We supply classroom robot kits to a large toy company and agree terms with it afresh every year.
For the next kit we need a four-wheeled dragster car of studded building blocks, with a programmable controller and two 9 V geared motors.

1. Volume: 80,000 cars a year.
2. The toy company changes its builds at each yearly round, so the blocks must come apart by hand and go into other builds. The left and right sides must use the same pieces.
3. It must look like a dragster: long nose, large rear wheels, small front wheels, rear wing.
4. Size: at most 300 mm long, 120 mm wide and 90 mm high. Mass: at most 500 g with cells.
5. Belly clearance: at least 4 mm, on smooth indoor floors.
6. It covers a 2 m lane in under 10 s from standstill, on fresh cells.
7. Driven against a wall, it keeps slipping its tyres without a motor cutting out. A wheel held by hand must not burn a motor.
8. It withstands a child's hand pressing down on the controller with 20 N.
9. Supply: 9 V from six AA cells (IEC LR6, at most 14.5 x 50.5 mm), changed without tools. Mean power 2.5 W, for 5 hours on one set.
10. The controller has three motor outputs, three sensor inputs, keys and a display. It takes code by infrared from a desk unit ahead of the car.
11. It fits our block system: 8 mm grid, plates 3.2 mm and bricks 9.6 mm high, studs 4.86 x 1.7 mm, pin holes 4.85 mm, cross axles 4.78 mm with 1.8 mm arms, electrical faces of 2 x 2 studs.
12. We are a toy moulder with a small metal shop. Our moulds take at most two side slides. Apart from circuit boards, soldering is by hand, so an iron must reach every joint.

The designer's answer:

## What floor, wall and hand ask

I size the drive at the 500 g limit. The motors stand over the rear axle and the controller lies wholly behind the middle of the wheelbase, so about 76 % of the weight rests on the driven wheels: 0.5 x 9.81 x 0.76 = 3.7 N. With a friction coefficient of 1, each tyre slips at 1.86 N. On a 21.6 mm radius that is 0.040 N m per wheel.

The hand adds 20 N anywhere on the controller. At its front edge, midway between the axles, it bends the frame most. At a rear corner it loads one rear wheel most.

## Keeping motors, cells and wing under 90 mm

Two cells end to end measure 101 mm. Six side by side need 89.6 x 56.4 mm, which fits a controller of 12 x 8 studs.

| Layout | Height | Result |
|---|---|---|
| Controller on top of the motors | 15.8 + 38.4 + 38.4 + 6.4 + 1.7 = 101 mm | over the limit |
| Controller ahead of the motors | 76 mm over the wing's studs | chosen |

The motors stand back to back across the car and together are as wide as the controller. A tie brick and a plate bring their tops level with the controller's rear deck, 51.2 mm above the underside of the rails. Two wing arms bridge that joint and lock the halves together.

The front tyres are 27 mm across. The lowest plate lies 9.0 mm under the axle line, which leaves 13.5 - 9.0 = 4.5 mm of clearance.

## A nose that does not hinge

One rail the full length would be a long special piece. I use 16-stud rear rails and 18-stud front rails, side by side where they lap. Holes lie between studs, so a two-stud lap shares one hole, and only the plates' studs would keep it from hinging on its pin. A three-stud lap shares two, 8 mm apart.

The hand's worst moment is 10 N x 112 mm = 1,120 N mm. If one side carried it all and the plates helped nothing, each pin would see 140 N. Over the 7.9 mm² left beside its slit that averages about 18 MPa. Cross plates above and below the lap share the load.

## Slipping the tyres before a motor cuts out

The motor shaft lies 16 mm above the wheel axle, so two module 1 gears need 32 teeth between them. I compare three pairs. The motor gives about 0.19 N m per ampere at its output. Its thermistor holds 0.12 A and trips at 0.19 A. I take 76 % through the outer gears and axle bearings, an estimate to be tested.

| Teeth | Free speed | Current per motor at tyre slip |
|---|---|---|
| 16 / 16 | 0.78 m/s | 0.28 A: stalls |
| 12 / 20 | 0.47 m/s | 0.17 A: may cut out |
| 8 / 24 | 0.26 m/s | 0.095 A: keeps running |

I take 8 / 24; how far a warm motor lowers the 0.12 A must be worked out. A wheel held by hand draws about 0.27 A on fresh cells, so the thermistor trips. Worn cells may leave it just under 0.19 A, with 0.19² x 26 ohm = 0.94 W in the coils; whether they bear that heat is still open and needs a trial.

| Axis | Needed at slip | Continuous | Stall on cells |
|---|---|---|---|
| Rear wheel | 0.040 N m | 0.05 N m | 0.115 N m |
| Motor output | 0.018 N m | 0.022 N m | 0.05 N m |

At stall the half axle twists at about 14 MPa (115 N mm x 1.8 / 15.1 mm⁴). The front axle is undriven.

## A 14 : 1 motor inside four studs

An ordinary can motor about 25 mm long would leave 7 mm of the 32 mm length for gears, bearing and lid. A flat ironless armature leaves room for two stages: 12 to 48 teeth, then 10 to 35. At an estimated 0.0165 V s, 9 V gives 9 / 0.0165 / 14 = 39 rad/s, or about 360 rpm after friction.

A die-cast core holds the armature's bush, the gear pin and the output shaft's inner bearing, so the gear centres hardly depend on the plastic case.

## Two half axles, not one

On a common rear axle, one wrongly reversed motor would stall both. Each wheel therefore has its own half axle. It runs in the rail and in a short brick pinned inside it, which lengthens the bearing from 6.2 to 14.2 mm, measured between the outer counterbores.

With the hand at a rear corner, one wheel carries about 17 N, 15.6 mm outside its bearing: 265 N mm over 7 mm³ is 38 MPa, under acetal's yield of about 65 MPa. A 2.3 mm bush between gear and hub keeps the tyre 1.2 mm clear of the motor gear.

## Leads, and joints an iron can reach

Two twin leads run from the outer outputs, back beside the wing arms, to the motors. The motors face opposite ways, so one output runs reversed.

Inside a closed motor no iron can reach the stud pad. All wiring is therefore soldered before the works enter the case, and the pad's tails meet sprung contacts when it is plugged in last. In the controller, the pad tails and wires are soldered before the battery tray closes it.

## Materials and processes at 80,000 a year

| Pieces | Material | Process and what it asks |
|---|---|---|
| Plates, tie brick, wing, axle bushes | ABS | moulded in two-part tools; draft in deep hollows |
| Rails, bearing bricks | ABS | moulded; a slide each side for the holes |
| Hubs | ABS | moulded along the axis; two slides for the groove |
| Axles, pins, wheel and double gears | acetal | moulded; runs dry |
| Motor gear, pinion, output shaft, motor brackets | nylon PA6 | moulded |
| Tyres | natural rubber | pressed and cured |
| Motor core | zinc | die-cast; two seats drilled in one jig |
| Magnet and rear plates | steel DC01 | stamped, zinc plated |
| Armature shaft, gear pin | stainless steel | cold headed |
| Brushes; feed and plug contacts | phosphor bronze | stamped |
| Cell contacts | stainless spring steel 301 | stamped, nickel plated |
| Controller shell, tray, cover, display frame and keys; motor case and lid; pads and plugs | ABS | moulded; at most two slides |
| Coil carrier | filled polyester PBT-GF30 | moulded |
| Stud contacts | brass C260 | stamped, nickel plated |
| Key mat | silicone | pressed and cured over its carbon pills |
| Controller board | FR4 | four layers, surface-mount parts (not in the model yet) |
| Infrared window, display lens | polycarbonate | moulded in polished tools |

Bought: ring magnets, coils, commutators, bronze bushes, thermistors, suppressors, display glass and strip, speaker, carbon pills, screws and cells.

## Building it and getting back in

Motors and controller arrive finished. Each side is pinned up with its half axle, gear and bush, then pressed onto the lower cross plate. Nose plates, seats, front axle, motors, wheels and controller follow, then plugs, tie brick and wing.

The battery cover is the controller's underside. To change cells, the child lifts off the wing, unplugs the leads, pulls the controller off and opens the cover by two nail notches.

## Check against the brief

| Need | Verdict |
|---|---|
| 80,000 a year | not shown; mould cavities and soldering hours must be worked out |
| Apart by hand | to be tested; studs, pins and cross bores are friction or snap fits |
| Same pieces left and right | met: no piece is made for one side only |
| Dragster look | met: 120 mm nose, 43.2 mm rear and 27 mm front wheels, rear wing |
| 300 x 120 x 90 mm | met: 268 x 104 x 76 mm |
| 500 g | met by estimate: 420 g |
| 4 mm clearance | met: 4.5 mm under the nose |
| 2 m in 10 s | to be tested; 7.7 s at free speed |
| Slips at a wall, survives a held wheel | to be tested; 0.095 A against 0.12 A held, 0.27 A against 0.19 A trip |
| 20 N hand | to be tested; 38 MPa in the half axle, 18 MPa in the pins |
| 9 V, 2.5 W for 5 h | to be tested; needs 12.5 Wh, and six alkaline cells give about 14 Wh |
| Cells changed without tools | to be tested; as the controller is pulled off, the cover's catches may let go before the 32 studs under it and leave it on the car. They yield at about 13 N, or 0.4 N per stud, so they must bite deeper or fewer studs must grip |
| Outputs, inputs, keys, display, infrared | met in number, with one output and all inputs free; the infrared link is to be tested |
| Block system | sizes met, free running to be tested: the pin holes, and the friction pins that fill them, are 4.85 mm. Holes of 4.9 mm would give an axle 0.12 mm of play but miss the system by 0.05 mm; these leave it 4.85 - 4.78 = 0.07 mm, and trial pieces must show that it runs freely before moulds are cut. Grips need tools good to 0.02 mm |
| Two slides, open soldering | met: no mould takes more than two, and each hand joint is made before its housing closes |

Weak spots I accept, except the drift:
- 0.26 m/s is slow for a race. I gave speed away for push.
- Nothing measures the wheels, so unequal motors make the car drift, and the front axle does not steer. I must ask how wide the lane is, and find out whether trimming one output in the program keeps the car in it.
- The display and keys can be reached again only by unsoldering the pad tails.

design.py (build123d, millimetres) builds the pieces and their assembly, and ends with product, the parts list, where each made piece names the folder of its shop programs. Its other words: bodies: what moves as one, the first standing still; joins: how the copies of a body hold; joints: a tree, each at 0 in the pose drawn; stops: copies that meet at the end of a range; couples: gears, screws, belts and cables; rolls: how it runs on the floor; cables: drawn only; order: each copy with the way it comes from, and how far; show: about six seconds of the product at work; along: threaded on before the wire is fixed; bends: pressed aside as the other moves; yearly: how many are made in a year; spec: the ratings, loads, sizes and flows of such a product; drives: what moves each axis. Part 1 of 3:

FILE: design.py
"""DragZter: a building-block dragster with a programmable controller and two 9 V geared motors."""
import math
from functools import cache

from build123d import *


# ---- Block system: studs, tubes, pin holes and cross axles have its standard sizes.
# Its grips are plain friction fits, made to be pulled apart; they need that system's tools, good to 0.02.
PITCH, PLATE, BRICK, GAP = 8, 3.2, 9.6, 0.1
WALL, ROOF = 1.5, 1.1
DRAFT = 0.5  # degrees on walls deeper than a plate
STUD_D, STUD_H, STUD_BORE, LEAD_IN = 4.86, 1.7, 2.8, 0.2
CLUTCH_D, CLUTCH_H = 4.8, 2.0  # the room that walls and tubes leave for a stud: 0.06 tight
TUBE_D, TUBE_BORE = PITCH * math.sqrt(2) - CLUTCH_D, 4.7  # the bore is 0.1 under the standard's, for a wall of 0.9
HOLE_D = 4.85  # an axle runs in it with 0.07 of play
HOLE_Z, COUNTERBORE_D, COUNTERBORE_H, SLEEVE_D = 5.8, 6.2, 0.8, 6.8
AXLE_D, AXLE_ARM = 4.78, 1.8
AXLE_PLAY, AXLE_GRIP, LAND_W, LAND_L, LAND_Z = 0.04, 0.06, 0.8, 1.0, 2.8  # a cross bore clears its axle, and grips it on small lands
PIN_COLLAR_D, PIN_COLLAR_W, PIN_BORE, PIN_SLIT, PIN_LIP, PIN_LIP_W = 5.9, 1.6, 3.2, (1.8, 6.5), 0.3, 0.8  # friction pin
PIN_RAMP_IN, PIN_RAMP_OUT = 0.4, 0.35  # the chamfers ahead of its lip and behind it
RIDGE_W, RIDGE_H = 0.5, 0.3  # energy director of an ultrasonic weld
SLOPE = math.tan(math.radians(DRAFT))

# ---- Chassis: x forward from the controller's nose, z up from the underside of the rails
RAIL_STUDS, REAR_RAIL_X, REAR_RAIL_Y, FRONT_RAIL_Y = 16, -64, 28, 20
FREE_STUDS, LAP_STUDS = 15, 3  # a front rail's studs ahead of the controller, and those that lap the rear rail
FRONT_RAIL_X, BEARING_STUDS = (FREE_STUDS - LAP_STUDS) * PITCH / 2, 4  # a short brick inside each rear rail is its axle's second bearing
FRONT_SEAT_X, REAR_SEAT_X, NOSE_X, TIE_X = -8, -88, 104, -104
ARM_X, ARM_Y, BLADE_X = -112, 16, -136
REAR_AXLE_X, FRONT_AXLE_X = -112, 112
PIN_XS = [-k * PITCH for k in range(1, LAP_STUDS)] + [REAR_AXLE_X + PITCH, REAR_AXLE_X - PITCH]  # two in each lap, two in each bearing brick
CONTROLLER_X, CONTROLLER_Z = -48, BRICK + PLATE

# ---- Wheels and outer gears
HUB_D, HUB_W, HUB_WEB, HUB_BOSS_D, HUB_WELL_D, HUB_OPENING = 18, 8, 1.6, 7.4, 12.8, 70
BEAD_D, BEAD_W, BEAD_KEY = 16, 3, 2.4
HUB_THRUST = 0.5  # the boss stands proud by this, and keeps the tyre off the rail
REAR_TYRE_D, REAR_TYRE_W, REAR_TREAD = 43.2, 11, 3.2
FRONT_TYRE_D, FRONT_TYRE_W, FRONT_TREAD = 27, 8, 2.0
TREAD_BLOCKS, TYRE_STRETCH = 20, 0.5
REAR_WHEEL_Y, FRONT_WHEEL_Y, GEAR_Y = 46.7, 28.6, 36
FRONT_AXLE_STUDS, AXLE_HEAD_T = 8, 0.7
COLLAR_W, COLLAR_D, GEAR_FACE, BACKLASH = 7.8, 7.2, 3.8, 0.08
HALF_AXLE_YS = (FRONT_RAIL_Y - PITCH / 2 + GAP, REAR_WHEEL_Y + HUB_W / 2)  # from the bearing brick's inner face to the hub's outer one
BUSH_YS = (GEAR_Y + COLLAR_W / 2, REAR_WHEEL_Y - HUB_W / 2 - HUB_THRUST)  # the bush fills the room between gear and hub
GEAR_WELL_D, GEAR_HOLES_R = 18.6, 6.4
MOTOR_GEAR, WHEEL_GEAR = (8, 1, 0.25), (24, 1, -0.25)  # teeth, module, profile shift
RAKE = math.degrees(math.asin((REAR_TYRE_D - FRONT_TYRE_D) / 2 / (FRONT_AXLE_X - REAR_AXLE_X)))

# ---- Contact pad and plug: the 2 x 2 electrical face of the block system
PAD_W, PAD_T, PEG_D, PEG_H, PRESS = 2 * PITCH - 2 * GAP, 1.6, 3.2, 1.6, 0.06
CONTACT_T, CONTACT_Y = 0.3, PITCH / 2 + STUD_D / 2
FLAG_TOP, FLAG_BOTTOM, FLAG_END, POST_W, NECK_W, BAR_H = 1.2, -0.2, 0.4, 0.8, 0.5, 1.0
TAIL_W, TAIL_L, TAIL_POINT, TAIL_HOLE = 1.0, 13.6, (0.3, 0.6), 2.0
PAD_RIDGE_X, PAD_RIDGE_L = 2.3, 10
PLUG_H, PLUG_ROOF, PLUG_FLOOR, RAIL_Y = 2 * PLATE, 1.2, 1.1, PITCH / 2 + CLUTCH_D / 2
PLUG_RAIL_L, PLUG_RAIL_TOP, PLUG_RAIL_T, RAIL_SWING, PRONG_W, PRONG_R, PRONG_L = 10.6, 2.0, 0.2, 0.5, 4, 0.4, 1.2
CROWN_Z, RAIL_LEAN, LIP_FLARE, LIP_L = 0.7, 4, 30, 0.3  # the rail touches a stud only at its crown, on the middle of the flag
CORE_D, CORE_Y, LEAD_Z, LEAD_CLAMP_X, LEAD_CLAMP_GAP = 1.5, 0.8, 4.0, 4.6, 1.2  # twin lead

# ---- Motor: z along its shaft from the back, y up
MOTOR_W, MOTOR_TOP, MOTOR_BASE = 4 * PITCH - 2 * GAP, 16.6, -12.2
MOTOR_DECK, MOTOR_STEP, MOTOR_FRONT = MOTOR_TOP - PLUG_H, 2 * PITCH - GAP, 4 * PITCH - GAP
MOTOR_WALL, MOTOR_FLOOR, BULGE_R, MOTOR_CORNER, GROOVE_W, GROOVE_H = 1.3, -9.1, 14.3, 1.2, 3.2, 1.6
SIDE_SLOTS, SIDE_SLOT_DEPTH = [(3.8, 7.0), (-9.0, -2.6)], PLATE  # two in each side, from the front to the step
LID_Z, BRACKET_Z, YOKE_Z, YOKE_T = 1.3, 2.2, 4.2, 0.9
ROTOR_Z, ROTOR_T, ROTOR_D = 5.4, 2.2, 23
MAGNET_Z, MAGNET_T, MAGNET_D, MAGNET_BORE, MAGNET_PLATE_D, MAGNET_PLATE_T = 7.9, 1.6, 20, 6, 23, 1.6
WEB_Z, WEB_T, CORE_R, RIM_T, CORE_RIB_H = MAGNET_Z + MAGNET_T + MAGNET_PLATE_T, 1.2, 12.85, 1.1, 0.9
EARS, EAR_R, EAR_HOLE, EAR_SLOT = [(x, y) for x in (-12.6, 12.6) for y in (-7.2, 13.4)], 1.6, 1.5, 0.3
PRONG_SPAN, SEAT_Z, BEARING_Z = 3, 16.6, 29.5
SPINDLE_D, SPINDLE_Z, PIN_CHAMFER, ROTOR_SEAT_D, PINION_SEAT_D = 1.5, 1.6, 0.15, 1.6, 1.2  # the pinion's knurl stays under the journal's size
SHOULDER_D, SHOULDER_Z, SHOULDER_T = 2.6, 7.25, 0.5  # the shaft's collar: a stop for the coil carrier, and its thrust face
BRONZE_D, BRONZE_Z, BRONZE_L, BRONZE_FLANGE_D, BRONZE_FLANGE_T = 3.0, 7.8, 4, 4.0, 0.4
GEAR_PIN_HEAD_D, GEAR_PIN_HEAD_T, GEAR_PIN_FOOT_D, GEAR_PIN_SEAT_D, GEAR_PIN_SINK = 2.6, 0.45, 1.6, 1.55, 0.5
PINION, IDLER_WHEEL = (12, 0.3, 0.3), (48, 0.3, -0.3)
IDLER_PINION, OUTPUT_WHEEL = (10, 0.4, 0.3), (35, 0.4, -0.3)
IDLER_R, IDLER_ANGLE = (PINION[0] + IDLER_WHEEL[0]) * PINION[1] / 2, 41
IDLER_XY = (IDLER_R * math.cos(math.radians(IDLER_ANGLE)), IDLER_R * math.sin(math.radians(IDLER_ANGLE)))
PINION_Z, PINION_W, IDLER_Z, IDLER_W, IDLER_L = 12.0, 2.6, 12.7, 1.6, 6.9
OUTPUT_Z, OUTPUT_W, OUTPUT_END, JOURNAL_D, NOSE_D, RUN = 16.8, 2.5, 39.8, 5.2, 5.6, 0.2
COIL_R, COIL_SIZE, COIL_EYE = 6.5, (4.0, 5.8), (1.1, 2.6)
# Four poles and three coils in delta need six segments, opposite ones linked, and brushes a quarter turn apart.
COMMUTATOR_D, COMMUTATOR_Z, SEGMENTS, BRUSH_ANGLES = 7, 3.9, 6, (45, 135)
BRUSH_T, BRUSH_W, BRUSH_FOOT, BRUSH_BEND_R = 0.15, 0.9, (9.4, 14.2), 0.6  # it covers 19 degrees; at 30 both could touch one segment
BRUSH_Z, BRUSH_PEGS, BRUSH_PEG_D, BRUSH_EYE = BRACKET_Z - BRUSH_T, [(11, -1.7), (11, 1.7)], 1.2, 13.5
BRUSH_RISE, BRUSH_TIP, BRUSH_FOOT_W, BRUSH_LUG, BRUSH_HOLE, BRUSH_EYE_D = 16, 0.5, 6, (12.6, 2.2), 1.25, 0.7
STAKE_D, STAKE_H, LID_PAD_ANGLES = 2.2, 0.55, (70, 110, 225, 315)
BRIDGE_Z, BRIDGE_T, BRIDGE_TOP_Y, BRIDGE_PLAY = IDLER_Z + IDLER_L + RUN, 1.2, 8.3, 0.1  # the contact bracket's plate, ahead of the gears
LEGS, LEG_D, LEG_PEG_D = [(-9.4, 3.6), (8.2, -5.8), (-7.6, -6.6)], 2.4, 1.5
DUCT_X, DUCT_Y, DUCT_D, DUCT_BORE, GUIDE_X, GUIDE_W = 12.9, 0.3, 2.8, 1.2, 14.2, 1.2  # the way of each motor wire
FEED_T, FEED_W, FEED_BEND_R, FEED_RISE, FEED_TIP = 0.2, 2.4, 0.6, 23, 1.4
FEED_FOOT_W, FEED_FOOT_YS, FEED_PEG_X, FEED_EYE_X, FEED_EYE_Y, FEED_EYE_D = 9.6, (-8.6, -5.2), 1.4, 3.7, -6.4, 0.9
THERMISTOR_D, THERMISTOR_T, THERMISTOR_PITCH, SUPPRESSOR = 5.5, 2, 5, (5.2, 2.6, 2.2)

# ---- Controller: about the middle of its underside
BOX_L, BOX_W, BOX_WALL = 12 * PITCH - 2 * GAP, 8 * PITCH - 2 * GAP, 1.3
FLOOR_Z, FLANGE_Z, SEAM_Z, DECK_Z, TOP_Z, KEEL = PLATE, 18.2, 2 * BRICK, 11 * PLATE, 4 * BRICK, 1.6
DECK_Y, STEP_X, BAND_X, BAND_Y, BAND_DROP = 24, -24, (-8, 16), 27.5, 1.4
RECESS_X, RECESS_Y = -32, 8
OUTPUT_X, INPUT_X, PORT_YS, NOSE_STUD_X = -16, 24, (-16, 0, 16), 36
SOCKET_XS, SOCKET_Z, SOCKET_D = (-16, 24), 7 * PLATE + HOLE_Z, 7.0
SOCKET_L = PITCH - 2 * GAP - COUNTERBORE_H  # it ends where a brick's far counterbore begins, so that a pin's lip snaps out behind it
DISPLAY_X, DISPLAY_L, DISPLAY_W, DISPLAY_BOW = 4, 30, 11.4, 1.1
GLASS_L, GLASS_W, GLASS_T, LENS_T, STRIP_W, STRIP_H, FRAME_WALL = 32, 16, 2.2, 1.0, 2, 6.9, 1.0
KEY_YS, KEY_PITCH = (22, -22), 10
KEYS = [(DISPLAY_X + side * KEY_PITCH / 2, y) for y in KEY_YS for side in (-1, 1)]
KEY_L, KEY_W, KEY_RISE, KEY_FOOT_Z, KEY_TRAVEL = 8, 4.4, 2, 28.6, 0.8
WINDOW_Y, WINDOW_LIP, WINDOW_TAB, WINDOW_RIB, WINDOW_T = 23.5, 3.6, 7.4, 4.2, 2.6
BOARD_L, BOARD_W, BOARD_R, BOARD_T, BOARD_Z = 88, 58, 2, 1.6, 23
BOARD_TOP, CEILING_Z, POCKET_Z, NOSE = BOARD_Z + BOARD_T, DECK_Z - BOX_WALL, DECK_Z - PAD_T, BOX_L / 2
CELL_PITCH, CELL_Z, CELL_L, CELL_ROOM = 14.9, 10.7, 50.3, 14.7  # IEC LR6
CELL_XS = [(k - 2.5) * CELL_PITCH for k in range(6)]
SCREWS = [(x * 2 * CELL_PITCH, y * 21) for x in (-1, 1) for y in (-1, 1)]
BOARD_SCREWS, PILOTS, PILOT_D, PILOT_Z = [(-10.5, -8), (18.5, 8)], [(-23.5, -8), (24, 8)], 2.5, (20, 21.4)
BAY_L, BAY_W, BAY_Z, TRAY_ROOF = 89.6, 56.4, 3.6, 1.0
SIDE_RIB_XS, END_RIB_YS, CRADLE_YS, RIB_T = (-40, 0, 40), (-23, 23), (-13, 13), 1.3
TONGUE_W, FINGER_W, EYE_W, EYE_Z = 12, 13, 6, (5.6, 9.6)  # the tray's two sprung tongues, between notches for a finger
CATCH_W, CATCH_BITE, CATCH_RAMP, CATCH_LEAD_IN = 5, 0.5, 50, 30  # the cover's catches, which let go at about 13 N
NAIL_YS, NAIL_W, NAIL_H = (-13, 13), 12, 1.6  # notches for a fingernail in the cover's rear rim
LEAF_T, LEAF_BEND_R, LEAF_FOLD, LEAF_CROWN_Z, LEAF_TIP_W, LEAF_TIP, LEAF_BACK = 0.18, 0.75, 0.2, 10.5, 4.4, 1.0, 25
CLIP_W, CLIP_Z, CLIP_BAR_ZS, CLIP_FINGER_W, CLIP_SLOT_Z, LUG_W, LUG_H = 12, 3.6, (11.4, 13.9), 2.4, 14.7, 2.4, 3.6
# Two ribs stand at each end of a cell. At its plus end only the pip gets past them to the leaf; at its minus end they stop it before the leaf yields.
STOP_X, STOP_Z, PLUS_STOP, MINUS_STOP = 2.6, 14.1, 4.25, 2.35
MARK_Y, MARK_L, MARK_W, MARK_DEPTH = 19, 5, 1.2, 0.1  # plus and minus signs in the bay's roof
BARB, BARB_Z = 0.25, (15.4, 17.2)  # teeth on each contact's edges, which bite into its slots
LUG_EYE_Z = FLANGE_Z + LUG_H - 1.2
BRIDGES = [(k * CELL_PITCH, 1) for k in (-2, 0, 2)] + [(k * CELL_PITCH, -1) for k in (-1, 1)]  # x, side
TERMINALS = [(CELL_XS[0], -1), (CELL_XS[-1], -1)]
SPEAKER_X, SPEAKER_D, SPEAKER_T, SOUND_HOLE, SOUND_RING = -39.2, 13, 3, 1.4, 2.8
FRAME_PEGS = [(DISPLAY_X + 8.2, y) for y in (-12, 12)]
MAT_L, MAT_W, MAT_T, DOME_R, PILL_D, PILL_T = 54, 23, 1, 3.7, 3, 0.5
WIRE_PADS = {"plus": (CELL_XS[0], -22.5), "minus": (CELL_XS[-1], -22.5), "speaker": (SPEAKER_X - 1, 14), "speaker return": (SPEAKER_X + 3, 14)}
TAIL_DRILL, WIRE_DRILL, SCREW_DRILL, PEG_DRILL = 1.3, 1.0, 2.4, 1.5
CELL_D, CELL_CAP_D, CELL_CAP_H = 14.3, 5.1, 1.2  # IEC LR6
SCREW_D, SCREW_L, BOARD_SCREW_L, SCREW_HEAD_D, SCREW_HEAD_H = 2.2, 13, 6.5, 4.2, 1.83  # pan-head tapping screws

UP = (Align.CENTER, Align.CENTER, Align.MIN)
DOWN = (Align.CENTER, Align.CENTER, Align.MAX)


# ======== Shared features
def level(z):
    return Plane.XY.offset(z)


def polar(r, degrees):
    return (r * math.cos(math.radians(degrees)), r * math.sin(math.radians(degrees)))


def span(studs):
    return studs * PITCH - 2 * GAP


def brick_of(x0, x1, y0, y1, z0, z1):
    """A plain box between these faces."""
    return Solid.make_box(abs(x1 - x0), abs(y1 - y0), abs(z1 - z0), Plane((min(x0, x1), min(y0, y1), min(z0, z1))))


def drafted(length, width, z0, z1, x=0, y=0, draft=DRAFT):
    """A box of that size at z0, which narrows by the draft toward z1."""
    less = 2 * abs(z1 - z0) * math.tan(math.radians(draft))
    return Solid.make_loft([Wire.make_rect(length - d, width - d, Plane((x, y, z))) for d, z in ((0, z0), (less, z1))], ruled=True)


def post(d, z0, z1, x=0, y=0, draft=DRAFT):
    """A round post of that diameter at z0, which narrows by the draft toward z1."""
    plane, h = Plane((x, y, z0), z_dir=(0, 0, z1 - z0)), abs(z1 - z0)
    return Solid.make_cone(d / 2, d / 2 - h * math.tan(math.radians(draft)), h, plane) if draft else Solid.make_cylinder(d / 2, h, plane)


@cache
def stud(hollow=False):
    with BuildPart() as p:
        Cylinder(STUD_D / 2, STUD_H, align=UP)
        chamfer(p.edges().sort_by(Axis.Z)[-1], LEAD_IN)
        if hollow:
            Cylinder(STUD_BORE / 2, STUD_H, align=UP, mode=Mode.SUBTRACT)
    return p.part


@cache
def stud_room(nx, ny, bore=TUBE_BORE):
    """The hollow under a block of nx by ny studs: its walls and tubes grip the studs below."""
    with BuildSketch() as s:
        Rectangle((nx - 1) * PITCH + CLUTCH_D, (ny - 1) * PITCH + CLUTCH_D)
        with GridLocations(PITCH, PITCH, nx - 1, ny - 1):
            Circle(TUBE_D / 2, mode=Mode.SUBTRACT)
            Circle(bore / 2)
    return s.sketch


@cache
def cross(play=0.0):
    """The section of a cross axle, or of a bore that is larger by play."""
    with BuildSketch() as s:
        Rectangle(2 * AXLE_D, AXLE_ARM + play)
        Rectangle(AXLE_ARM + play, 2 * AXLE_D)
        Circle((AXLE_D + play) / 2, mode=Mode.INTERSECT)
    return s.sketch


@cache
def cross_bore(length, lands=(), lead_in=0.4, grip=AXLE_GRIP):
    """A cross bore about z = 0, with a lead-in at each end. At each height in lands, two lands grip the tips of one arm;
    the other arm is clear, so that the wall round the bore springs oval."""
    with BuildPart() as p:
        extrude(cross(AXLE_PLAY), amount=length / 2, both=True)
        for z in lands:
            with BuildSketch(level(z)):
                Rectangle(2 * AXLE_D, LAND_W)
                Circle((AXLE_D - grip) / 2, mode=Mode.SUBTRACT)
            extrude(amount=LAND_L / 2, both=True, mode=Mode.SUBTRACT)
        for side in (-1, 1):
            add(post(AXLE_D + lead_in, side * length / 2, side * (length / 2 - lead_in), draft=60))
    return p.part


def ridge(length):
    """An energy director along x, standing on z = 0."""
    with BuildPart() as p:
        with BuildSketch(Plane.YZ):
            Polygon((-RIDGE_W / 2, 0), (RIDGE_W / 2, 0), (0, RIDGE_H), align=None)
        extrude(amount=length / 2, both=True)
    return p.part


def lead_in(d, z, way, x=0, y=0, size=PIN_CHAMFER):
    """The chamfer at the mouth of a bore that runs from z along way."""
    return post(d + 2 * size, z, z + way * 2 * size, x, y, draft=45)


def tip_radius(gear):
    count, module, shift = gear
    return module * (count / 2 + 1 + shift - (0.15 if count < 12 else 0))


@cache
def teeth(gear, turn=0.0):
    """Involute teeth of 20 degrees; the first points along +x, turned by turn."""
    count, module, shift = gear
    angle = math.radians(20)
    base, root, tip = module * count / 2 * math.cos(angle), module * (count / 2 - 1.25 + shift), tip_radius(gear)
    foot = max(base, root)

    def point(r, side, k):
        roll = math.acos(min(1, base / r))
        half = (math.pi / 2 + 2 * shift * math.tan(angle) - BACKLASH) / count + math.tan(angle) - angle - math.tan(roll) + roll
        return polar(r, turn + 360 * k / count + side * math.degrees(half))

    edges = []
    for k in range(count):
        for side in (-1, 1):
            edges.append(Edge.make_three_point_arc(*(point(r, side, k) for r in (foot, 0.6 * foot + 0.4 * tip, tip))))
            if root < base:
                edges.append(Edge.make_line(point(root, side, k), point(base, side, k)))
        edges.append(Edge.make_line(point(tip, -1, k), point(tip, 1, k)))
        edges.append(Edge.make_line(point(root, 1, k), point(root, -1, k + 1)))
    face = Face(Wire(edges))
    return face if face.normal_at().Z > 0 else -face


def bent(thickness, radius, legs):
    """The section of a bent strip that starts along +x with its underside on y = 0.
    legs: flat, angle, flat, angle, ... flat; a positive angle folds toward +y."""
    at, heading, sides = Vector(0, 0), 0, []
    across = lambda h: Vector(*polar(1, h + 90))
    ends = [Edge.make_line(at, at + across(0) * thickness)]
    for k, leg in enumerate(legs):
        if k % 2 == 0:
            to = at + Vector(*polar(leg, heading))
            sides += [Edge.make_line(at + across(heading) * t, to + across(heading) * t) for t in (0, thickness)]
            at = to
        else:
            arm = radius + thickness if leg > 0 else -radius
            centre = at + across(heading) * arm
            sides += [Edge.make_three_point_arc(*(centre + across(heading + leg * f) * (t - arm) for f in (0, 0.5, 1))) for t in (0, thickness)]
            heading += leg
            at = centre - across(heading) * arm
    face = Face(Wire(ends + sides + [Edge.make_line(at, at + across(heading) * thickness)]))
    return face if face.normal_at().Z > 0 else -face


def leaf_legs(thickness, radius, rise, height, tip, root):
    """A contact leaf that climbs at rise until its crown stands height above its underside, then turns back."""
    a = math.radians(rise)
    return [root, rise, (height - thickness - (2 * radius + thickness) * (1 - math.cos(a))) / math.sin(a), -2 * rise, tip]


# ======== Frame and wing
def studded_block(studs, height, holes=False):
    """A block two studs wide."""
    with BuildPart() as p:
        add(drafted(span(studs), span(2), 0, height))
        if height > PLATE:  # a brick's deep hollow has draft, a plate's needs none
            add(drafted(span(studs) - 2 * WALL, span(2) - 2 * WALL, 0, height - ROOF), mode=Mode.SUBTRACT)
            with GridLocations(PITCH, PITCH, studs - 1, 1):
                add(post(TUBE_D, 0, height - ROOF, draft=-DRAFT))
                add(post(TUBE_BORE, 0, height - ROOF), mode=Mode.SUBTRACT)
        else:
            extrude(stud_room(studs, 2), amount=height - ROOF, mode=Mode.SUBTRACT)
        if holes:
            with GridLocations(PITCH, PITCH, studs - 1, 1):
                Cylinder(TUBE_BORE / 2, height, align=UP, mode=Mode.SUBTRACT)
        with Locations((0, 0, height)), GridLocations(PITCH, PITCH, studs, 2):
            add(stud())
    return p.part


def make_cross_plate():
    return studded_block(8, PLATE, holes=True)


def make_nose_plate():
    return studded_block(6, PLATE, holes=True)


def make_wing_arm():
    return studded_block(8, PLATE)


def make_wing_blade():
    return studded_block(10, PLATE)


def make_tie_brick():
    return studded_block(8, BRICK)


def holed_brick(studs):
    """A brick one stud wide, with a pin hole between each two studs."""
    length, width, room = span(studs), span(1), BRICK - ROOF
    with BuildPart() as p:
        add(drafted(length, width, 0, BRICK))
        Box(length - 2 * WALL, CLUTCH_D, CLUTCH_H, align=UP, mode=Mode.SUBTRACT)
        add(drafted(length - 2 * WALL, CLUTCH_D, CLUTCH_H, room), mode=Mode.SUBTRACT)
        with BuildSketch(Plane.XZ):  # a sleeve round each hole, carried up to the roof
            with Locations((0, HOLE_Z)), GridLocations(PITCH, 0, studs - 1, 1):
                Circle(SLEEVE_D / 2)
                foot, head = SLEEVE_D / 2, SLEEVE_D / 2 + 0.05
                Polygon((foot, 0), (head, room - HOLE_Z + GAP), (-head, room - HOLE_Z + GAP), (-foot, 0), align=None)
        extrude(amount=CLUTCH_D / 2 + GAP, both=True)
        with GridLocations(PITCH, 0, studs - 1, 1):  # pins that grip the studs below
            Cylinder((PITCH - CLUTCH_D) / 2, HOLE_Z - HOLE_D / 2 - GAP, align=UP)
        with BuildSketch(Plane.XZ):
            with Locations((0, HOLE_Z)), GridLocations(PITCH, 0, studs - 1, 1):
                Circle(HOLE_D / 2)
        extrude(amount=width, both=True, mode=Mode.SUBTRACT)
        for side in (-1, 1):
            with BuildSketch(Plane.XZ.offset(side * (width / 2 - COUNTERBORE_H))):
                with Locations((0, HOLE_Z)), GridLocations(PITCH, 0, studs - 1, 1):
                    Circle(COUNTERBORE_D / 2)
            extrude(amount=side * COUNTERBORE_H, mode=Mode.SUBTRACT)
        with Locations((0, 0, BRICK)), GridLocations(PITCH, 0, studs, 1):
            add(stud(hollow=True))
    return p.part


def make_rail():
    return holed_brick(RAIL_STUDS)


def make_front_rail():
    return holed_brick(FREE_STUDS + LAP_STUDS)


def make_bearing_brick():
    return holed_brick(BEARING_STUDS)


def make_friction_pin():
    """Fills a pin hole in each of two bricks; its slit ends snap into their far counterbores, and a pull draws them out again."""
    end, (slit_w, slit_l) = span(2) / 2, PIN_SLIT
    with BuildPart() as lip:
        with BuildSketch(level(end - PIN_LIP_W)):
            SlotCenterToCenter(2 * PIN_LIP, HOLE_D, rotation=90)
        extrude(amount=PIN_LIP_W)
        chamfer(lip.faces().sort_by(Axis.Z)[-1].edges(), PIN_RAMP_IN)
        chamfer(lip.faces().sort_by(Axis.Z)[0].edges(), PIN_RAMP_OUT)
    with BuildPart() as p:
        Cylinder(HOLE_D / 2, 2 * (end - PIN_LIP_W + PIN_RAMP_OUT))
        Cylinder(PIN_COLLAR_D / 2, PIN_COLLAR_W)
        with Locations(Rot(0, 0, 0), Rot(180, 0, 0)):
            add(lip.part)
            add(post(PIN_BORE, end, 0), mode=Mode.SUBTRACT)
            add(drafted(PITCH, slit_w, end, end - slit_l), mode=Mode.SUBTRACT)
    return p.part


# ======== Wheels, axles and outer gears, each about z
@cache
def bead_keys():
    with BuildSketch() as s:
        Rectangle(HUB_D, BEAD_KEY)
        Circle(HUB_D / 2 - 0.4, mode=Mode.INTERSECT)
    return s.sketch


def make_hub():
    with BuildPart() as p:
        Cylinder(HUB_D / 2, HUB_W)
        chamfer(p.edges().filter_by(GeomType.CIRCLE), 0.4)
        with BuildSketch():  # groove for the tyre's bead
            Circle(HUB_D)
            Circle(BEAD_D / 2, mode=Mode.SUBTRACT)
            add(bead_keys(), mode=Mode.SUBTRACT)
        extrude(amount=BEAD_W / 2, both=True, mode=Mode.SUBTRACT)
        for side in (-1, 1):
            add(post(HUB_WELL_D, side * HUB_W / 2, side * HUB_WEB / 2, draft=1), mode=Mode.SUBTRACT)
            add(post(HUB_BOSS_D, side * HUB_WEB / 2, side * (HUB_W / 2 + HUB_THRUST), draft=1))
            add(post(AXLE_D + 0.4, side * HUB_W / 2, side * (HUB_W / 2 + HUB_THRUST), draft=-8), mode=Mode.SUBTRACT)
        with BuildSketch():
            middle = (HUB_WELL_D + HUB_BOSS_D) / 4
            for start in (135 - HUB_OPENING / 2, 315 - HUB_OPENING / 2):
                SlotArc(Edge.make_circle(middle, start_angle=start, end_angle=start + HUB_OPENING), (HUB_WELL_D - HUB_BOSS_D) / 2 - 0.4)
        extrude(amount=HUB_WEB, both=True, mode=Mode.SUBTRACT)
        add(cross_bore(HUB_W, lands=(-LAND_Z, LAND_Z)), mode=Mode.SUBTRACT)
    return p.part


def tyre(diameter, width, tread):
    """Tread blocks alternate from side to side; it is stretched over the hub until its bead snaps into the groove."""
    r, bore, bead, pitch = diameter / 2, (HUB_D - TYRE_STRETCH) / 2, BEAD_D / 2, 360 / TREAD_BLOCKS
    with BuildPart() as p:
        with BuildSketch(Plane.XZ) as section:
            half = [(bead, BEAD_W / 2), (bore, BEAD_W / 2), (bore, HUB_W / 2), (bore + 2, width / 2), (r - 0.5, width / 2), (r, width / 2 - 0.5)]
            Polygon(*[(x, -z) for x, z in half], *reversed(half), align=None)
        revolve(axis=Axis.Z)
        extrude(bead_keys(), amount=BEAD_W, both=True, mode=Mode.SUBTRACT)
        for side in (-1, 1):
            with BuildSketch():
                with PolarLocations(r - tread, TREAD_BLOCKS, start_angle=pitch * (1 + side) / 4):
                    gap = math.pi * r / TREAD_BLOCKS
                    Polygon((0, -0.36 * gap), (tread + 1, -0.5 * gap), (tread + 1, 0.5 * gap), (0, 0.36 * gap), align=None)
            extrude(amount=side * width, mode=Mode.SUBTRACT)
    return p.part


def make_rear_tyre():
    return tyre(REAR_TYRE_D, REAR_TYRE_W, REAR_TREAD)


def make_front_tyre():
    return tyre(FRONT_TYRE_D, FRONT_TYRE_W, FRONT_TREAD)


def axle(length):
    with BuildPart() as p:
        Cylinder(AXLE_D / 2 + GAP, length)
        chamfer(p.edges().filter_by(GeomType.CIRCLE), 0.6)
        extrude(cross(), amount=length, both=True, mode=Mode.INTERSECT)
    return p.part


def make_front_axle():
    return axle(span(FRONT_AXLE_STUDS))


def make_half_axle():
    """Its head lies in the bearing brick's counterbore; about the back of that head."""
    length = HALF_AXLE_YS[1] - HALF_AXLE_YS[0]
    with BuildPart() as p:
        with Locations((0, 0, length / 2)):
            add(axle(length))
        Cylinder(PIN_COLLAR_D / 2, AXLE_HEAD_T, align=UP)
    return p.part


def make_axle_bush():
    """The shoulder that the rear wheel is pushed home against."""
    width = BUSH_YS[1] - BUSH_YS[0]
    with BuildPart() as p:
        Cylinder(COLLAR_D / 2, width)
        add(cross_bore(width), mode=Mode.SUBTRACT)
    return p.part


def make_motor_gear():
    with BuildPart() as p:
        extrude(teeth(MOTOR_GEAR), amount=COLLAR_W / 2, both=True)
        add(cross_bore(COLLAR_W, lands=(-LAND_Z, LAND_Z), lead_in=0.2, grip=1.5 * AXLE_GRIP), mode=Mode.SUBTRACT)  # its thin wall needs more, for about 10 N
    return p.part


def make_wheel_gear():
    with BuildPart() as p:
        extrude(teeth(WHEEL_GEAR, 180 / WHEEL_GEAR[0]), amount=GEAR_FACE / 2, both=True)
        for side in (-1, 1):
            add(post(GEAR_WELL_D, side * GEAR_FACE / 2, side * HUB_WEB / 2, draft=2), mode=Mode.SUBTRACT)
            add(post(COLLAR_D, side * HUB_WEB / 2, side * COLLAR_W / 2, draft=1))
        with PolarLocations(GEAR_HOLES_R, 4, start_angle=45):
            Cylinder(HOLE_D / 2, GEAR_FACE, mode=Mode.SUBTRACT)
        add(cross_bore(COLLAR_W, lands=(-LAND_Z, LAND_Z)), mode=Mode.SUBTRACT)
    return p.part


# ======== Contact pads and plugs
FLAG_R = STUD_D / 2 - CONTACT_T
FLAG_LEGS, BAR_END = [POST_W, -90, FLAG_END], PITCH / 2 - POST_W + NECK_W
TAIL_OUTLINE = [(-TAIL_W / 2, -PAD_T), (-TAIL_W / 2, TAIL_POINT[1] - TAIL_L), (TAIL_POINT[0] - TAIL_W / 2, -TAIL_L)]
TAIL_OUTLINE += [(-x, z) for x, z in reversed(TAIL_OUTLINE)]


@cache
def make_stud_contact():
    """One pole of a pad, about the pad's top: a bar, a pointed tail and a flag round a quarter of two studs."""
    y0, left = CONTACT_Y - CONTACT_T, -PITCH / 2 - POST_W
    with BuildPart() as p:
        add(brick_of(left, BAR_END, y0, CONTACT_Y, -PAD_T, BAR_H - PAD_T))
        with BuildSketch(Plane.XZ.offset(-CONTACT_Y)):
            Polygon(*TAIL_OUTLINE, align=None)
        extrude(amount=CONTACT_T)
        for x in (left, left + PITCH):
            add(brick_of(x, x + NECK_W, y0, CONTACT_Y, -PAD_T, FLAG_BOTTOM))
            extrude(Pos(x, y0, FLAG_BOTTOM) * bent(CONTACT_T, FLAG_R, FLAG_LEGS), amount=FLAG_TOP - FLAG_BOTTOM)
    return p.part


def make_pad():
    """Moulded over its two stud contacts."""
    with BuildPart() as p:
        Box(PAD_W, PAD_W, PAD_T, align=DOWN)
        with GridLocations(PITCH, PITCH, 2, 2):
            add(stud())
        add(post(PEG_D, -PAD_T, -PAD_T - PEG_H, draft=0))
        chamfer(p.edges().sort_by(Axis.Z)[0], 0.3)
        add(post(1.2, -PAD_T - PEG_H, -PAD_T), mode=Mode.SUBTRACT)
        with Locations(*[Pos(x, 0, -PAD_T) * Rot(180, 0, 90) for x in (-PAD_RIDGE_X, PAD_RIDGE_X)]):
            add(ridge(PAD_RIDGE_L))
        with PolarLocations(0, 2):
            for x in (-PITCH / 2, PITCH / 2):  # backing for the flat ends of each flag
                add(brick_of(x - POST_W, x, PITCH / 2, CONTACT_Y - CONTACT_T, 0, FLAG_TOP))
            add(make_stud_contact(), mode=Mode.SUBTRACT)
    return p.part


PLUG_CEILING = PLUG_H - PLUG_ROOF
PLUG_ROOM_Y, PRONG_TIP_Z = RAIL_Y + RAIL_SWING, PLUG_CEILING - PLUG_RAIL_T - PRONG_R - PRONG_L
# The contact, from its lower edge: a flared lip, the crown, an arm that leans away from the studs, a flat under the cap's ceiling and the prong
CROWN_R = PRONG_R + PLUG_RAIL_T
CROWN = Plane((0, RAIL_Y + CROWN_R, CROWN_Z), x_dir=(0, 0, 1), z_dir=(1, 0, 0))  # the middle of the crown's bend; x up, y toward the studs
ARM_L = (PLUG_CEILING - CROWN_R - CROWN_Z - polar(CROWN_R + PRONG_R, RAIL_LEAN)[1]) / polar(1, RAIL_LEAN)[0]
KNEE_Y = RAIL_Y + CROWN_R + polar(ARM_L, RAIL_LEAN)[1] - polar(CROWN_R + PRONG_R, RAIL_LEAN)[0]
PRONG_LEGS = [LIP_L, -LIP_FLARE - RAIL_LEAN, ARM_L, 90 + RAIL_LEAN, KNEE_Y - CORE_Y - PLUG_RAIL_T / 2 - PRONG_R, 90, PRONG_L]
# The prong's two teeth, as (across, back from their tips)
PRONG_TEETH = [(f * PRONG_W, back * (PRONG_L - GAP)) for f, back in ((0.5, 1), (0.275, 0), (0.225, 0), (0.025, 1), (-0.025, 1), (-0.225, 0), (-0.275, 0), (-0.5, 1))]


def make_plug_cap():
    with BuildPart() as p:
        add(drafted(PAD_W, PAD_W, 0, PLUG_H))
        Box(2 * RAIL_Y, 2 * PLUG_ROOM_Y, CLUTCH_H + 0.9, align=UP, mode=Mode.SUBTRACT)
        add(drafted(2 * RAIL_Y, 2 * PLUG_ROOM_Y, CLUTCH_H + 0.9, PLUG_CEILING), mode=Mode.SUBTRACT)
        with Locations((LEAD_CLAMP_X, 0, LEAD_Z + LEAD_CLAMP_GAP / 2)):  # upper jaw of the lead's clamp
            Box(1.2, 2 * CORE_Y + CORE_D - 0.3, PLUG_CEILING - LEAD_Z - LEAD_CLAMP_GAP / 2, align=UP)
        with BuildSketch(Plane.YZ.offset(RAIL_Y - GAP)):  # way out for the lead
            with Locations((0, LEAD_Z)):
                RectangleRounded(2 * CORE_Y + CORE_D + 0.3, CORE_D + 0.3, 0.5)
        extrude(amount=PITCH, mode=Mode.SUBTRACT)
        with Locations((0, 0, PLUG_H)), GridLocations(PITCH, PITCH, 2, 2):
            add(stud())
    return p.part


def make_plug_base():
    top = CLUTCH_H + PLUG_FLOOR
    with BuildPart() as p:
        with Locations((0, 0, CLUTCH_H)):
            Box(2 * RAIL_Y + PRESS, 2 * PLUG_ROOM_Y + PRESS, PLUG_FLOOR, align=UP)
        chamfer(p.edges().group_by(Axis.Z)[-1], 0.25)
        with GridLocations(0, 2 * PLUG_ROOM_Y, 1, 2):  # notches in which the two contacts spring
            Box(PLUG_RAIL_L + 2 * GAP, 3 * RAIL_SWING, 2 * PLUG_H, mode=Mode.SUBTRACT)
        Cylinder(TUBE_D / 2, CLUTCH_H, align=UP)
        Cylinder(TUBE_BORE / 2, CLUTCH_H, align=UP, mode=Mode.SUBTRACT)
        with Locations((0, 0, top)):
            with GridLocations(PITCH, 2 * CORE_Y + CORE_D + 1.3, 2, 2):  # ribs that guide the lead
                Box(3, 1.3, PLUG_CEILING - top, align=UP)
                with Locations((0, 0, PLUG_CEILING - top)):  # and are welded to the cap
                    add(ridge(2.6))
            with GridLocations(2 * LEAD_CLAMP_X, 0, 2, 1):  # lower jaw of the lead's clamp, either way round
                Box(1.2, 2 * CORE_Y + CORE_D, LEAD_Z - LEAD_CLAMP_GAP / 2 - top, align=UP)
            with GridLocations(0, 2 * RAIL_Y - 3.6, 1, 2):  # ribs that clamp each contact's arm against the cap
                Box(PRONG_W, 1.3, PLUG_CEILING - PLUG_RAIL_T - top, align=UP)
    return p.part


def make_plug_contact():
    """A rail on a sprung arm presses on the pad's studs, and two teeth pierce one core of the lead; about the plug's underside."""
    with BuildPart() as p:
        section = CROWN * Rot(0, 0, LIP_FLARE) * Pos(-LIP_L, PRONG_R) * bent(PLUG_RAIL_T, PRONG_R, PRONG_LEGS)
        extrude(section, amount=PLUG_RAIL_L / 2, both=True)
        for side in (-1, 1):
            add(brick_of(side * PRONG_W / 2, side * PITCH, 0, PITCH, PLUG_RAIL_TOP, PLUG_H), mode=Mode.SUBTRACT)
        with BuildSketch(Plane.XZ.offset(-CORE_Y)):
            Polygon(*[(x, PRONG_TIP_Z + back) for x, back in PRONG_TEETH], (-PRONG_W, PRONG_TIP_Z - 1), (PRONG_W, PRONG_TIP_Z - 1), align=None)
        extrude(amount=PLUG_RAIL_T, both=True, mode=Mode.SUBTRACT)
    return p.part


# ======== Motor: all its pieces share the motor's origin
ROOM_X, ROOM_TOP, WEB_FRONT = MOTOR_W / 2 - MOTOR_WALL, MOTOR_TOP - MOTOR_WALL, WEB_Z + WEB_T
STEP_IN, FRONT_IN, PAD_Z = MOTOR_STEP - MOTOR_WALL, MOTOR_FRONT - WALL, 3 * PITCH
FRONT_ROOM_X, CHANNEL_YS = ROOM_X - SIDE_SLOT_DEPTH, (SIDE_SLOTS[1][1] + MOTOR_WALL, SIDE_SLOTS[0][0] - MOTOR_WALL)  # between the side slots
SHELF_Z, TAIL_X = BRIDGE_Z + BRIDGE_T, CONTACT_Y - CONTACT_T / 2
MOTOR_PAD = Plane((0, MOTOR_DECK, PAD_Z), x_dir=(0, 0, 1), z_dir=(0, 1, 0))


@cache
def motor_outline():
    """The motor from behind: chamfered shoulders, a groove for the lead and a bulge round the armature."""
    with BuildSketch() as s:
        with Locations((0, MOTOR_BASE)):
            Rectangle(MOTOR_W, MOTOR_TOP - MOTOR_BASE, align=(Align.CENTER, Align.MIN))
        chamfer(s.vertices().group_by(Axis.Y)[-1], MOTOR_CORNER)
        Circle(BULGE_R)
        with Locations((0, MOTOR_TOP)):
            Rectangle(GROOVE_W, 2 * GROOVE_H, mode=Mode.SUBTRACT)
    return s.sketch


def make_motor_case():
    lying = lambda y, z=0, way=1: Plane((0, y, z), x_dir=(1, 0, 0), z_dir=(0, way, 0))
    pad_floor, half = MOTOR_DECK - PAD_T, MOTOR_W / 2
    with BuildPart() as p:
        extrude(level(LID_Z) * motor_outline(), amount=MOTOR_STEP - LID_Z)
        add(brick_of(-half, half, MOTOR_BASE, MOTOR_DECK, MOTOR_STEP, MOTOR_FRONT))
        add(drafted(MOTOR_W, 2 * MOTOR_W, LID_Z, MOTOR_FRONT), mode=Mode.INTERSECT)
        # the room, open at the back
        add(drafted(2 * ROOM_X, ROOM_TOP - MOTOR_FLOOR, LID_Z, STEP_IN, y=(ROOM_TOP + MOTOR_FLOOR) / 2), mode=Mode.SUBTRACT)
        add(post(2 * (BULGE_R - 1.2), LID_Z, STEP_IN), mode=Mode.SUBTRACT)
        low_top = MOTOR_DECK - MOTOR_WALL + GAP
        for half_width, (y0, y1) in ((FRONT_ROOM_X, (MOTOR_FLOOR + 2 * GAP, low_top - GAP)), (ROOM_X - 2 * GAP, CHANNEL_YS)):
            add(drafted(2 * half_width, y1 - y0, STEP_IN, FRONT_IN, y=(y0 + y1) / 2), mode=Mode.SUBTRACT)
        for y0, y1 in SIDE_SLOTS:
            for side in (-1, 1):
                add(drafted(2 * SIDE_SLOT_DEPTH, y1 - y0, MOTOR_STEP, MOTOR_FRONT, side * half, (y0 + y1) / 2, draft=-DRAFT), mode=Mode.SUBTRACT)
        add(drafted(GROOVE_W + 2.4, GROOVE_H + 1.6, STEP_IN, LID_Z, y=MOTOR_TOP - GROOVE_H - 0.4))
        add(brick_of(-GROOVE_W / 2, GROOVE_W / 2, MOTOR_TOP - GROOVE_H, MOTOR_TOP, 0, MOTOR_STEP), mode=Mode.SUBTRACT)
        # ribs with pegs for the core's ears, and two that hold the contact bracket down
        for x, y in EARS:
            add(drafted(3.6, 1.7, STEP_IN, WEB_FRONT, x=math.copysign(ROOM_X - 1.2, x), y=y))
            add(post(EAR_HOLE - GAP, WEB_FRONT, WEB_Z - 0.4, x, y, draft=2))
        for side in (-1, 1):
            add(drafted(3.6, 1.3, FRONT_IN, SHELF_Z, side * (FRONT_ROOM_X - 1.2), SIDE_SLOTS[0][0] + 1))
        # shelf and notch for the contact pad
        add(drafted(2 * PITCH + 2.4, 2.4, FRONT_IN, SHELF_Z, y=pad_floor - 0.1))
        add(brick_of(-PITCH, PITCH, pad_floor, MOTOR_TOP, MOTOR_STEP, MOTOR_FRONT), mode=Mode.SUBTRACT)
        with BuildSketch(MOTOR_PAD):
            Circle((PEG_D - PRESS) / 2)
            with GridLocations(0, 2 * CONTACT_Y - CONTACT_T, 1, 2):
                Circle(TAIL_HOLE / 2)
        extrude(amount=-PAD_T - 1.4, mode=Mode.SUBTRACT)
        # plain bearing of the output shaft
        add(post(NOSE_D + 2.8, FRONT_IN, BEARING_Z))
        add(post(NOSE_D + RUN, BEARING_Z, MOTOR_FRONT, draft=0), mode=Mode.SUBTRACT)
        # stud sockets below, studs on both decks
        extrude(lying(MOTOR_BASE, PAD_Z) * stud_room(4, 2, bore=4.2), amount=CLUTCH_H, mode=Mode.SUBTRACT)
        with Locations(lying(MOTOR_TOP, PITCH)), GridLocations(PITCH, PITCH, 4, 2):
            add(stud())
        with Locations(lying(MOTOR_DECK, PAD_Z)), GridLocations(3 * PITCH, PITCH, 2, 2):
            add(stud(hollow=True))
    return p.part


def make_motor_lid():
    with BuildPart() as p:
        extrude(level(GAP) * motor_outline(), amount=LID_Z - GAP)
        with BuildSketch(level(LID_Z)):  # tabs that locate it in the case
            for side in (-1, 1):
                with Locations((side * 9, ROOM_TOP - 0.65), (side * 12.4, MOTOR_FLOOR + 0.65)):
                    Rectangle(3.4, 1.2)
                with Locations((side * (ROOM_X - 0.65), 11)):
                    Rectangle(1.2, 3.4)
        extrude(amount=1.6)
        seam = ROOM_X + MOTOR_WALL / 2
        for x in (-1, 1):  # ridges on the middle of the case's walls, which melt until the faces meet
            for place, length in ((Pos(x * seam, 2) * Rot(0, 0, 90), 25), (Pos(x * 8.4, ROOM_TOP + MOTOR_WALL / 2), 11), (Pos(x * 12.4, MOTOR_FLOOR - 1.5), 4)):
                add(Pos(0, 0, LID_Z) * place * ridge(length))
        with BuildSketch(level(LID_Z)):  # pads that then hold the brush bracket down
            with Locations(*[polar(BRUSH_PEGS[0][0], angle) for angle in LID_PAD_ANGLES]):
                Circle(0.8)
        extrude(amount=BRACKET_Z - LID_Z)
    return p.part

def motor_core_casting():
    wheel_r = tip_radius(IDLER_WHEEL) + 0.4
    with BuildPart() as p:
        with BuildSketch(level(WEB_Z)):
            Circle(CORE_R)
            with Locations(IDLER_XY):
                Circle(wheel_r - 0.6)
            for x, y in EARS:  # each ear's slot points at the shaft, so that the case's pegs centre the core however the case has shrunk
                outward = math.degrees(math.atan2(y, x))
                with Locations(Location((0.85 * x, 0.85 * y), outward)):
                    SlotCenterToCenter(0.3 * math.hypot(x, y), 2 * EAR_R)
                with Locations(Location((x, y), outward)):
                    SlotCenterToCenter(EAR_SLOT, EAR_HOLE, mode=Mode.SUBTRACT)
            with Locations((0, DUCT_Y)):  # a fork on each side, which the case's wall closes round a wire
                Rectangle(2 * GUIDE_X, 3 * GUIDE_W)
                with GridLocations(2 * GUIDE_X, 0, 2, 1):
                    Rectangle(2 * (GUIDE_X - CORE_R - GAP), GUIDE_W, mode=Mode.SUBTRACT)
            with Locations(*LEGS[:2]):
                Circle(LEG_PEG_D / 2, mode=Mode.SUBTRACT)
        extrude(amount=WEB_T)
        # rim round the armature, with two prongs that locate the rear plate and the brush bracket
        add(post(2 * CORE_R, WEB_Z, BRACKET_Z + 0.2, draft=1))
        add(post(2 * (CORE_R - RIM_T + GAP), BRACKET_Z + 0.2, WEB_Z, draft=1), mode=Mode.SUBTRACT)
        for side in (-1, 1):
            add(brick_of(side * PRONG_SPAN / 2, side * CORE_R, -CORE_R, CORE_R, 0, YOKE_Z + YOKE_T), mode=Mode.SUBTRACT)
        add(post(MAGNET_BORE - GAP, WEB_Z, BRONZE_Z + BRONZE_FLANGE_T, draft=2))
        # ribs and the collar that carries the output shaft
        with BuildSketch(level(WEB_FRONT)):
            Circle(CORE_R)
            Circle(CORE_R - RIM_T, mode=Mode.SUBTRACT)
            with Locations(IDLER_XY):
                Circle(wheel_r + RIM_T)
            for angle in (IDLER_ANGLE + 135, IDLER_ANGLE + 225):
                with PolarLocations(CORE_R / 2, 1, start_angle=angle):
                    Rectangle(CORE_R - 1, RIM_T)
            Circle(CORE_R, mode=Mode.INTERSECT)
        extrude(amount=CORE_RIB_H)
        add(post(JOURNAL_D + 2.8, WEB_FRONT, SEAT_Z, draft=1))
        add(post(JOURNAL_D + 0.17, SEAT_Z, BRONZE_Z + BRONZE_L), mode=Mode.SUBTRACT)  # its bore goes down to the bush, and holds the pinion
        add(post(2 * wheel_r + 0.2, SEAT_Z, WEB_FRONT, *IDLER_XY, draft=1.5), mode=Mode.SUBTRACT)
        add(post(4, WEB_FRONT, IDLER_Z - GAP, *IDLER_XY, draft=5))
        add(post(GEAR_PIN_HEAD_D + 0.3, WEB_Z, WEB_Z + GEAR_PIN_SINK, *IDLER_XY, draft=5), mode=Mode.SUBTRACT)
    return p.part


def make_motor_core():
    with BuildPart() as p:
        add(motor_core_casting())
        add(post(BRONZE_D, 0, SEAT_Z, draft=0), mode=Mode.SUBTRACT)
        add(lead_in(BRONZE_D, BRONZE_Z + BRONZE_FLANGE_T, 1), mode=Mode.SUBTRACT)
        add(post(GEAR_PIN_SEAT_D, WEB_Z, SEAT_Z, *IDLER_XY, draft=0), mode=Mode.SUBTRACT)
        add(lead_in(GEAR_PIN_SEAT_D, WEB_Z + GEAR_PIN_SINK, 1, *IDLER_XY), mode=Mode.SUBTRACT)
    return p.part


def ring(outside, inside, z0, z1):
    with BuildPart() as p:
        add(post(outside, z0, z1, draft=0))
        add(post(inside, z0, z1, draft=0), mode=Mode.SUBTRACT)
    return p.part


def make_ring_magnet():
    return ring(MAGNET_D, MAGNET_BORE, MAGNET_Z, MAGNET_Z + MAGNET_T)


def make_magnet_plate():
    """Closes the magnetic circuit between the magnet and the zinc core."""
    return ring(MAGNET_PLATE_D, MAGNET_BORE, WEB_Z - MAGNET_PLATE_T, WEB_Z)


def make_bronze_bush():
    """Pressed in until its flange meets the core."""
    with BuildPart() as p:
        add(post(BRONZE_D + 0.03, BRONZE_Z, BRONZE_Z + BRONZE_L, draft=0))
        chamfer(p.edges().sort_by(Axis.Z)[-1], 0.2)
        add(post(BRONZE_FLANGE_D, BRONZE_Z, BRONZE_Z + BRONZE_FLANGE_T, draft=0))
        add(post(SPINDLE_D + 0.04, 0, SEAT_Z, draft=0), mode=Mode.SUBTRACT)
        add(lead_in(SPINDLE_D + 0.04, BRONZE_Z, 1), mode=Mode.SUBTRACT)
    return p.part


YOKE_R, YOKE_HOLE, NOTCH_R = CORE_R - GAP, COMMUTATOR_D + 2, CORE_R - RIM_T - GAP


@cache
def notched_disc():
    with BuildSketch() as s:
        Circle(YOKE_R)
        with PolarLocations(NOTCH_R, 2, start_angle=90):
            Rectangle(3, PRONG_SPAN + GAP, align=(Align.MIN, Align.CENTER), mode=Mode.SUBTRACT)
    return s.sketch


def make_rear_plate():
    """Closes the magnetic circuit behind the armature."""
    with BuildPart() as p:
        extrude(level(YOKE_Z) * notched_disc(), amount=YOKE_T)
        add(post(YOKE_HOLE, 0, ROTOR_Z, draft=0), mode=Mode.SUBTRACT)
    return p.part


def make_coil_carrier():
    with BuildPart() as p:
        with BuildSketch(level(ROTOR_Z)):
            Circle(ROTOR_D / 2)
            with PolarLocations(COIL_R, 3):
                Ellipse(COIL_SIZE[0] + 0.05, COIL_SIZE[1] + 0.05, mode=Mode.SUBTRACT)
            for start in (50, 70):  # balancing holes
                with PolarLocations(ROTOR_D / 2 - 1.5, 3, start_angle=start):
                    Circle(0.5, mode=Mode.SUBTRACT)
        extrude(amount=ROTOR_T)
        add(post(ROTOR_SEAT_D - 0.015, 0, BRONZE_Z, draft=0), mode=Mode.SUBTRACT)  # pressed onto the shaft's knurl, up to its collar
        add(post(SHOULDER_D + 0.2, ROTOR_Z + ROTOR_T, SHOULDER_Z), mode=Mode.SUBTRACT)
        add(lead_in(ROTOR_SEAT_D, SHOULDER_Z, -1), mode=Mode.SUBTRACT)
    return p.part


def make_coil():
    with BuildPart() as p:
        with BuildSketch():
            Ellipse(*COIL_SIZE)
            Ellipse(*COIL_EYE, mode=Mode.SUBTRACT)
        extrude(amount=ROTOR_T)
    return p.part


def make_commutator():
    with BuildPart() as p:
        add(ring(COMMUTATOR_D, ROTOR_SEAT_D - 0.03, COMMUTATOR_Z, ROTOR_Z))
        add(lead_in(ROTOR_SEAT_D, ROTOR_Z, -1), mode=Mode.SUBTRACT)
        with Locations((0, 0, COMMUTATOR_Z)), PolarLocations(COMMUTATOR_D / 2, SEGMENTS):
            Box(4, 0.2, 0.6, mode=Mode.SUBTRACT)
    return p.part


def pin_profile(steps):
    """Half the section of a stepped pin, from (diameter, z0, z1) for each step; its ends are chamfered."""
    points = [(d / 2, z) for d, *ends in steps for z in ends]
    (r0, z0), (r1, z1), c = points[0], points[-1], PIN_CHAMFER
    return [(0, z0), (r0 - c, z0), (r0, z0 + c), *points[1:-1], (r1, z1 - c), (r1 - c, z1), (0, z1)]


def stepped_pin(steps):
    with BuildPart() as p:
        with BuildSketch(Plane.XZ):
            Polygon(*pin_profile(steps), align=None)
        revolve(axis=Axis.Z)
    return p.part


# Back journal, knurl for commutator and coil carrier, collar, main journal, knurl for the pinion
SPINDLE_STEPS = [(SPINDLE_D, SPINDLE_Z, COMMUTATOR_Z), (ROTOR_SEAT_D, COMMUTATOR_Z, SHOULDER_Z), (SHOULDER_D, SHOULDER_Z, SHOULDER_Z + SHOULDER_T),
                 (SPINDLE_D, SHOULDER_Z + SHOULDER_T, PINION_Z), (PINION_SEAT_D, PINION_Z, PINION_Z + PINION_W)]
# Head, which the magnet plate shuts in; knurled foot; journal, whose end lies in the contact bracket
GEAR_PIN_Z = WEB_Z + GEAR_PIN_SINK
GEAR_PIN_STEPS = [(GEAR_PIN_HEAD_D, GEAR_PIN_Z - GEAR_PIN_HEAD_T, GEAR_PIN_Z), (GEAR_PIN_FOOT_D, GEAR_PIN_Z, IDLER_Z - 2 * GAP), (SPINDLE_D, IDLER_Z - 2 * GAP, SHELF_Z)]


def make_armature_shaft():
    return stepped_pin(SPINDLE_STEPS)


def make_gear_pin():
    return stepped_pin(GEAR_PIN_STEPS)


def make_pinion():
    with BuildPart() as p:
        extrude(teeth(PINION), amount=PINION_W)
        Cylinder((PINION_SEAT_D - PRESS) / 2, PINION_W, align=UP, mode=Mode.SUBTRACT)
        add(lead_in(PINION_SEAT_D - PRESS, 0, 1, size=0.08), mode=Mode.SUBTRACT)
    return p.part


def make_double_gear():
    with BuildPart() as p:
        extrude(teeth(IDLER_WHEEL, 180 / IDLER_WHEEL[0]), amount=IDLER_W)
        with BuildSketch(level(IDLER_W)):
            Circle(5.8)
            Circle(3, mode=Mode.SUBTRACT)
        extrude(amount=-0.5, mode=Mode.SUBTRACT)
        extrude(teeth(IDLER_PINION), amount=IDLER_L)
        Cylinder((SPINDLE_D + GAP) / 2, IDLER_L, align=UP, mode=Mode.SUBTRACT)
    return p.part


def make_output_shaft():
    front, back = OUTPUT_Z + OUTPUT_W, PINION_Z + PINION_W + 0.3
    with BuildPart() as p:
        extrude(level(OUTPUT_Z) * teeth(OUTPUT_WHEEL, IDLER_ANGLE + 180 / OUTPUT_WHEEL[0]), amount=OUTPUT_W)
        with BuildSketch(level(OUTPUT_Z)):
            Circle(5.4)
            Circle(3.8, mode=Mode.SUBTRACT)
        extrude(amount=1.1, mode=Mode.SUBTRACT)
        add(post(JOURNAL_D, OUTPUT_Z, back, draft=0))
        add(post(2.8, back, OUTPUT_Z + 1, draft=1), mode=Mode.SUBTRACT)
        with Locations((0, 0, (front - 1 + OUTPUT_END) / 2)):
            add(axle(OUTPUT_END - front + 1))
        add(post(NOSE_D + 1.6, BEARING_Z - RUN - 1, BEARING_Z - RUN, draft=0))
        add(post(NOSE_D, BEARING_Z - RUN, MOTOR_FRONT - 0.3, draft=0))
    return p.part


BRUSH_LEGS = leaf_legs(BRUSH_T, BRUSH_BEND_R, BRUSH_RISE, COMMUTATOR_Z - BRUSH_Z + 0.02, BRUSH_TIP, 0.4)


def make_brush():
    with BuildPart() as p:
        with BuildSketch(level(BRUSH_Z)):
            with Locations((BRUSH_FOOT[0], 0)):
                Rectangle(BRUSH_LUG[0] - BRUSH_FOOT[0], BRUSH_FOOT_W, align=(Align.MIN, Align.CENTER))
                Rectangle(BRUSH_FOOT[1] - BRUSH_FOOT[0], BRUSH_LUG[1], align=(Align.MIN, Align.CENTER))
            with Locations(*BRUSH_PEGS):
                Circle(BRUSH_HOLE / 2, mode=Mode.SUBTRACT)
            with Locations((BRUSH_EYE, 0)):
                Circle(BRUSH_EYE_D / 2, mode=Mode.SUBTRACT)
        extrude(amount=BRUSH_T)
        side = Plane((BRUSH_FOOT[0], 0, BRUSH_Z), x_dir=(-1, 0, 0), z_dir=(0, 1, 0))
        extrude(side * bent(BRUSH_T, BRUSH_BEND_R, BRUSH_LEGS), amount=BRUSH_W / 2, both=True)
    return p.part


def stake(x, y, z, way, strip, staked):
    """A peg that rises from z through a strip of that thickness: as moulded, or with its end melted down to a head."""
    neck = z + way * strip
    with BuildPart() as p:
        add(post(BRUSH_PEG_D, z, neck, x, y, draft=0))
        add(post(STAKE_D if staked else BRUSH_PEG_D, neck, neck + way * STAKE_H * (1 if staked else (STAKE_D / BRUSH_PEG_D) ** 2), x, y, draft=0))
    return p.part


def make_brush_bracket(staked=True):
    """Carries the brushes, on staked pegs, and the back end of the armature shaft."""
    plate = 1.2
    with BuildPart() as p:
        extrude(level(BRACKET_Z) * notched_disc(), amount=YOKE_Z - BRACKET_Z)
        add(post(2 * NOTCH_R - 2.2, YOKE_Z, BRACKET_Z + plate), mode=Mode.SUBTRACT)
        add(post(3.4, BRACKET_Z, SPINDLE_Z - GAP))
        add(post(SPINDLE_D + GAP, 0, YOKE_Z, draft=0), mode=Mode.SUBTRACT)
        with Locations(*[Rot(0, 0, angle) for angle in BRUSH_ANGLES]):
            add(brick_of(1.75, BRUSH_FOOT[0], -BRUSH_W / 2 - 0.5, BRUSH_W / 2 + 0.5, 0, YOKE_Z), mode=Mode.SUBTRACT)
            for x, y in BRUSH_PEGS:
                add(stake(x, y, BRACKET_Z, -1, BRUSH_T, staked))
    return p.part


FEED_Y = sum(FEED_FOOT_YS) / 2
FEED_PEGS, FEED_EYES = [(x, FEED_Y) for x in (-FEED_PEG_X, FEED_PEG_X)], [(x, FEED_EYE_Y) for x in (-FEED_EYE_X, FEED_EYE_X)]
FEED_LEGS = leaf_legs(FEED_T, FEED_BEND_R, FEED_RISE, PAD_Z - TAIL_W / 2 - SHELF_Z + 0.02, FEED_TIP, 0.4)
THERMISTOR_AT = (-TAIL_X - FEED_EYE_X, FEED_EYE_Y + THERMISTOR_PITCH / 2, SHELF_Z)
THERMISTOR_LEADS = [(THERMISTOR_AT[0], THERMISTOR_AT[1] + side * THERMISTOR_PITCH / 2) for side in (-1, 1)]
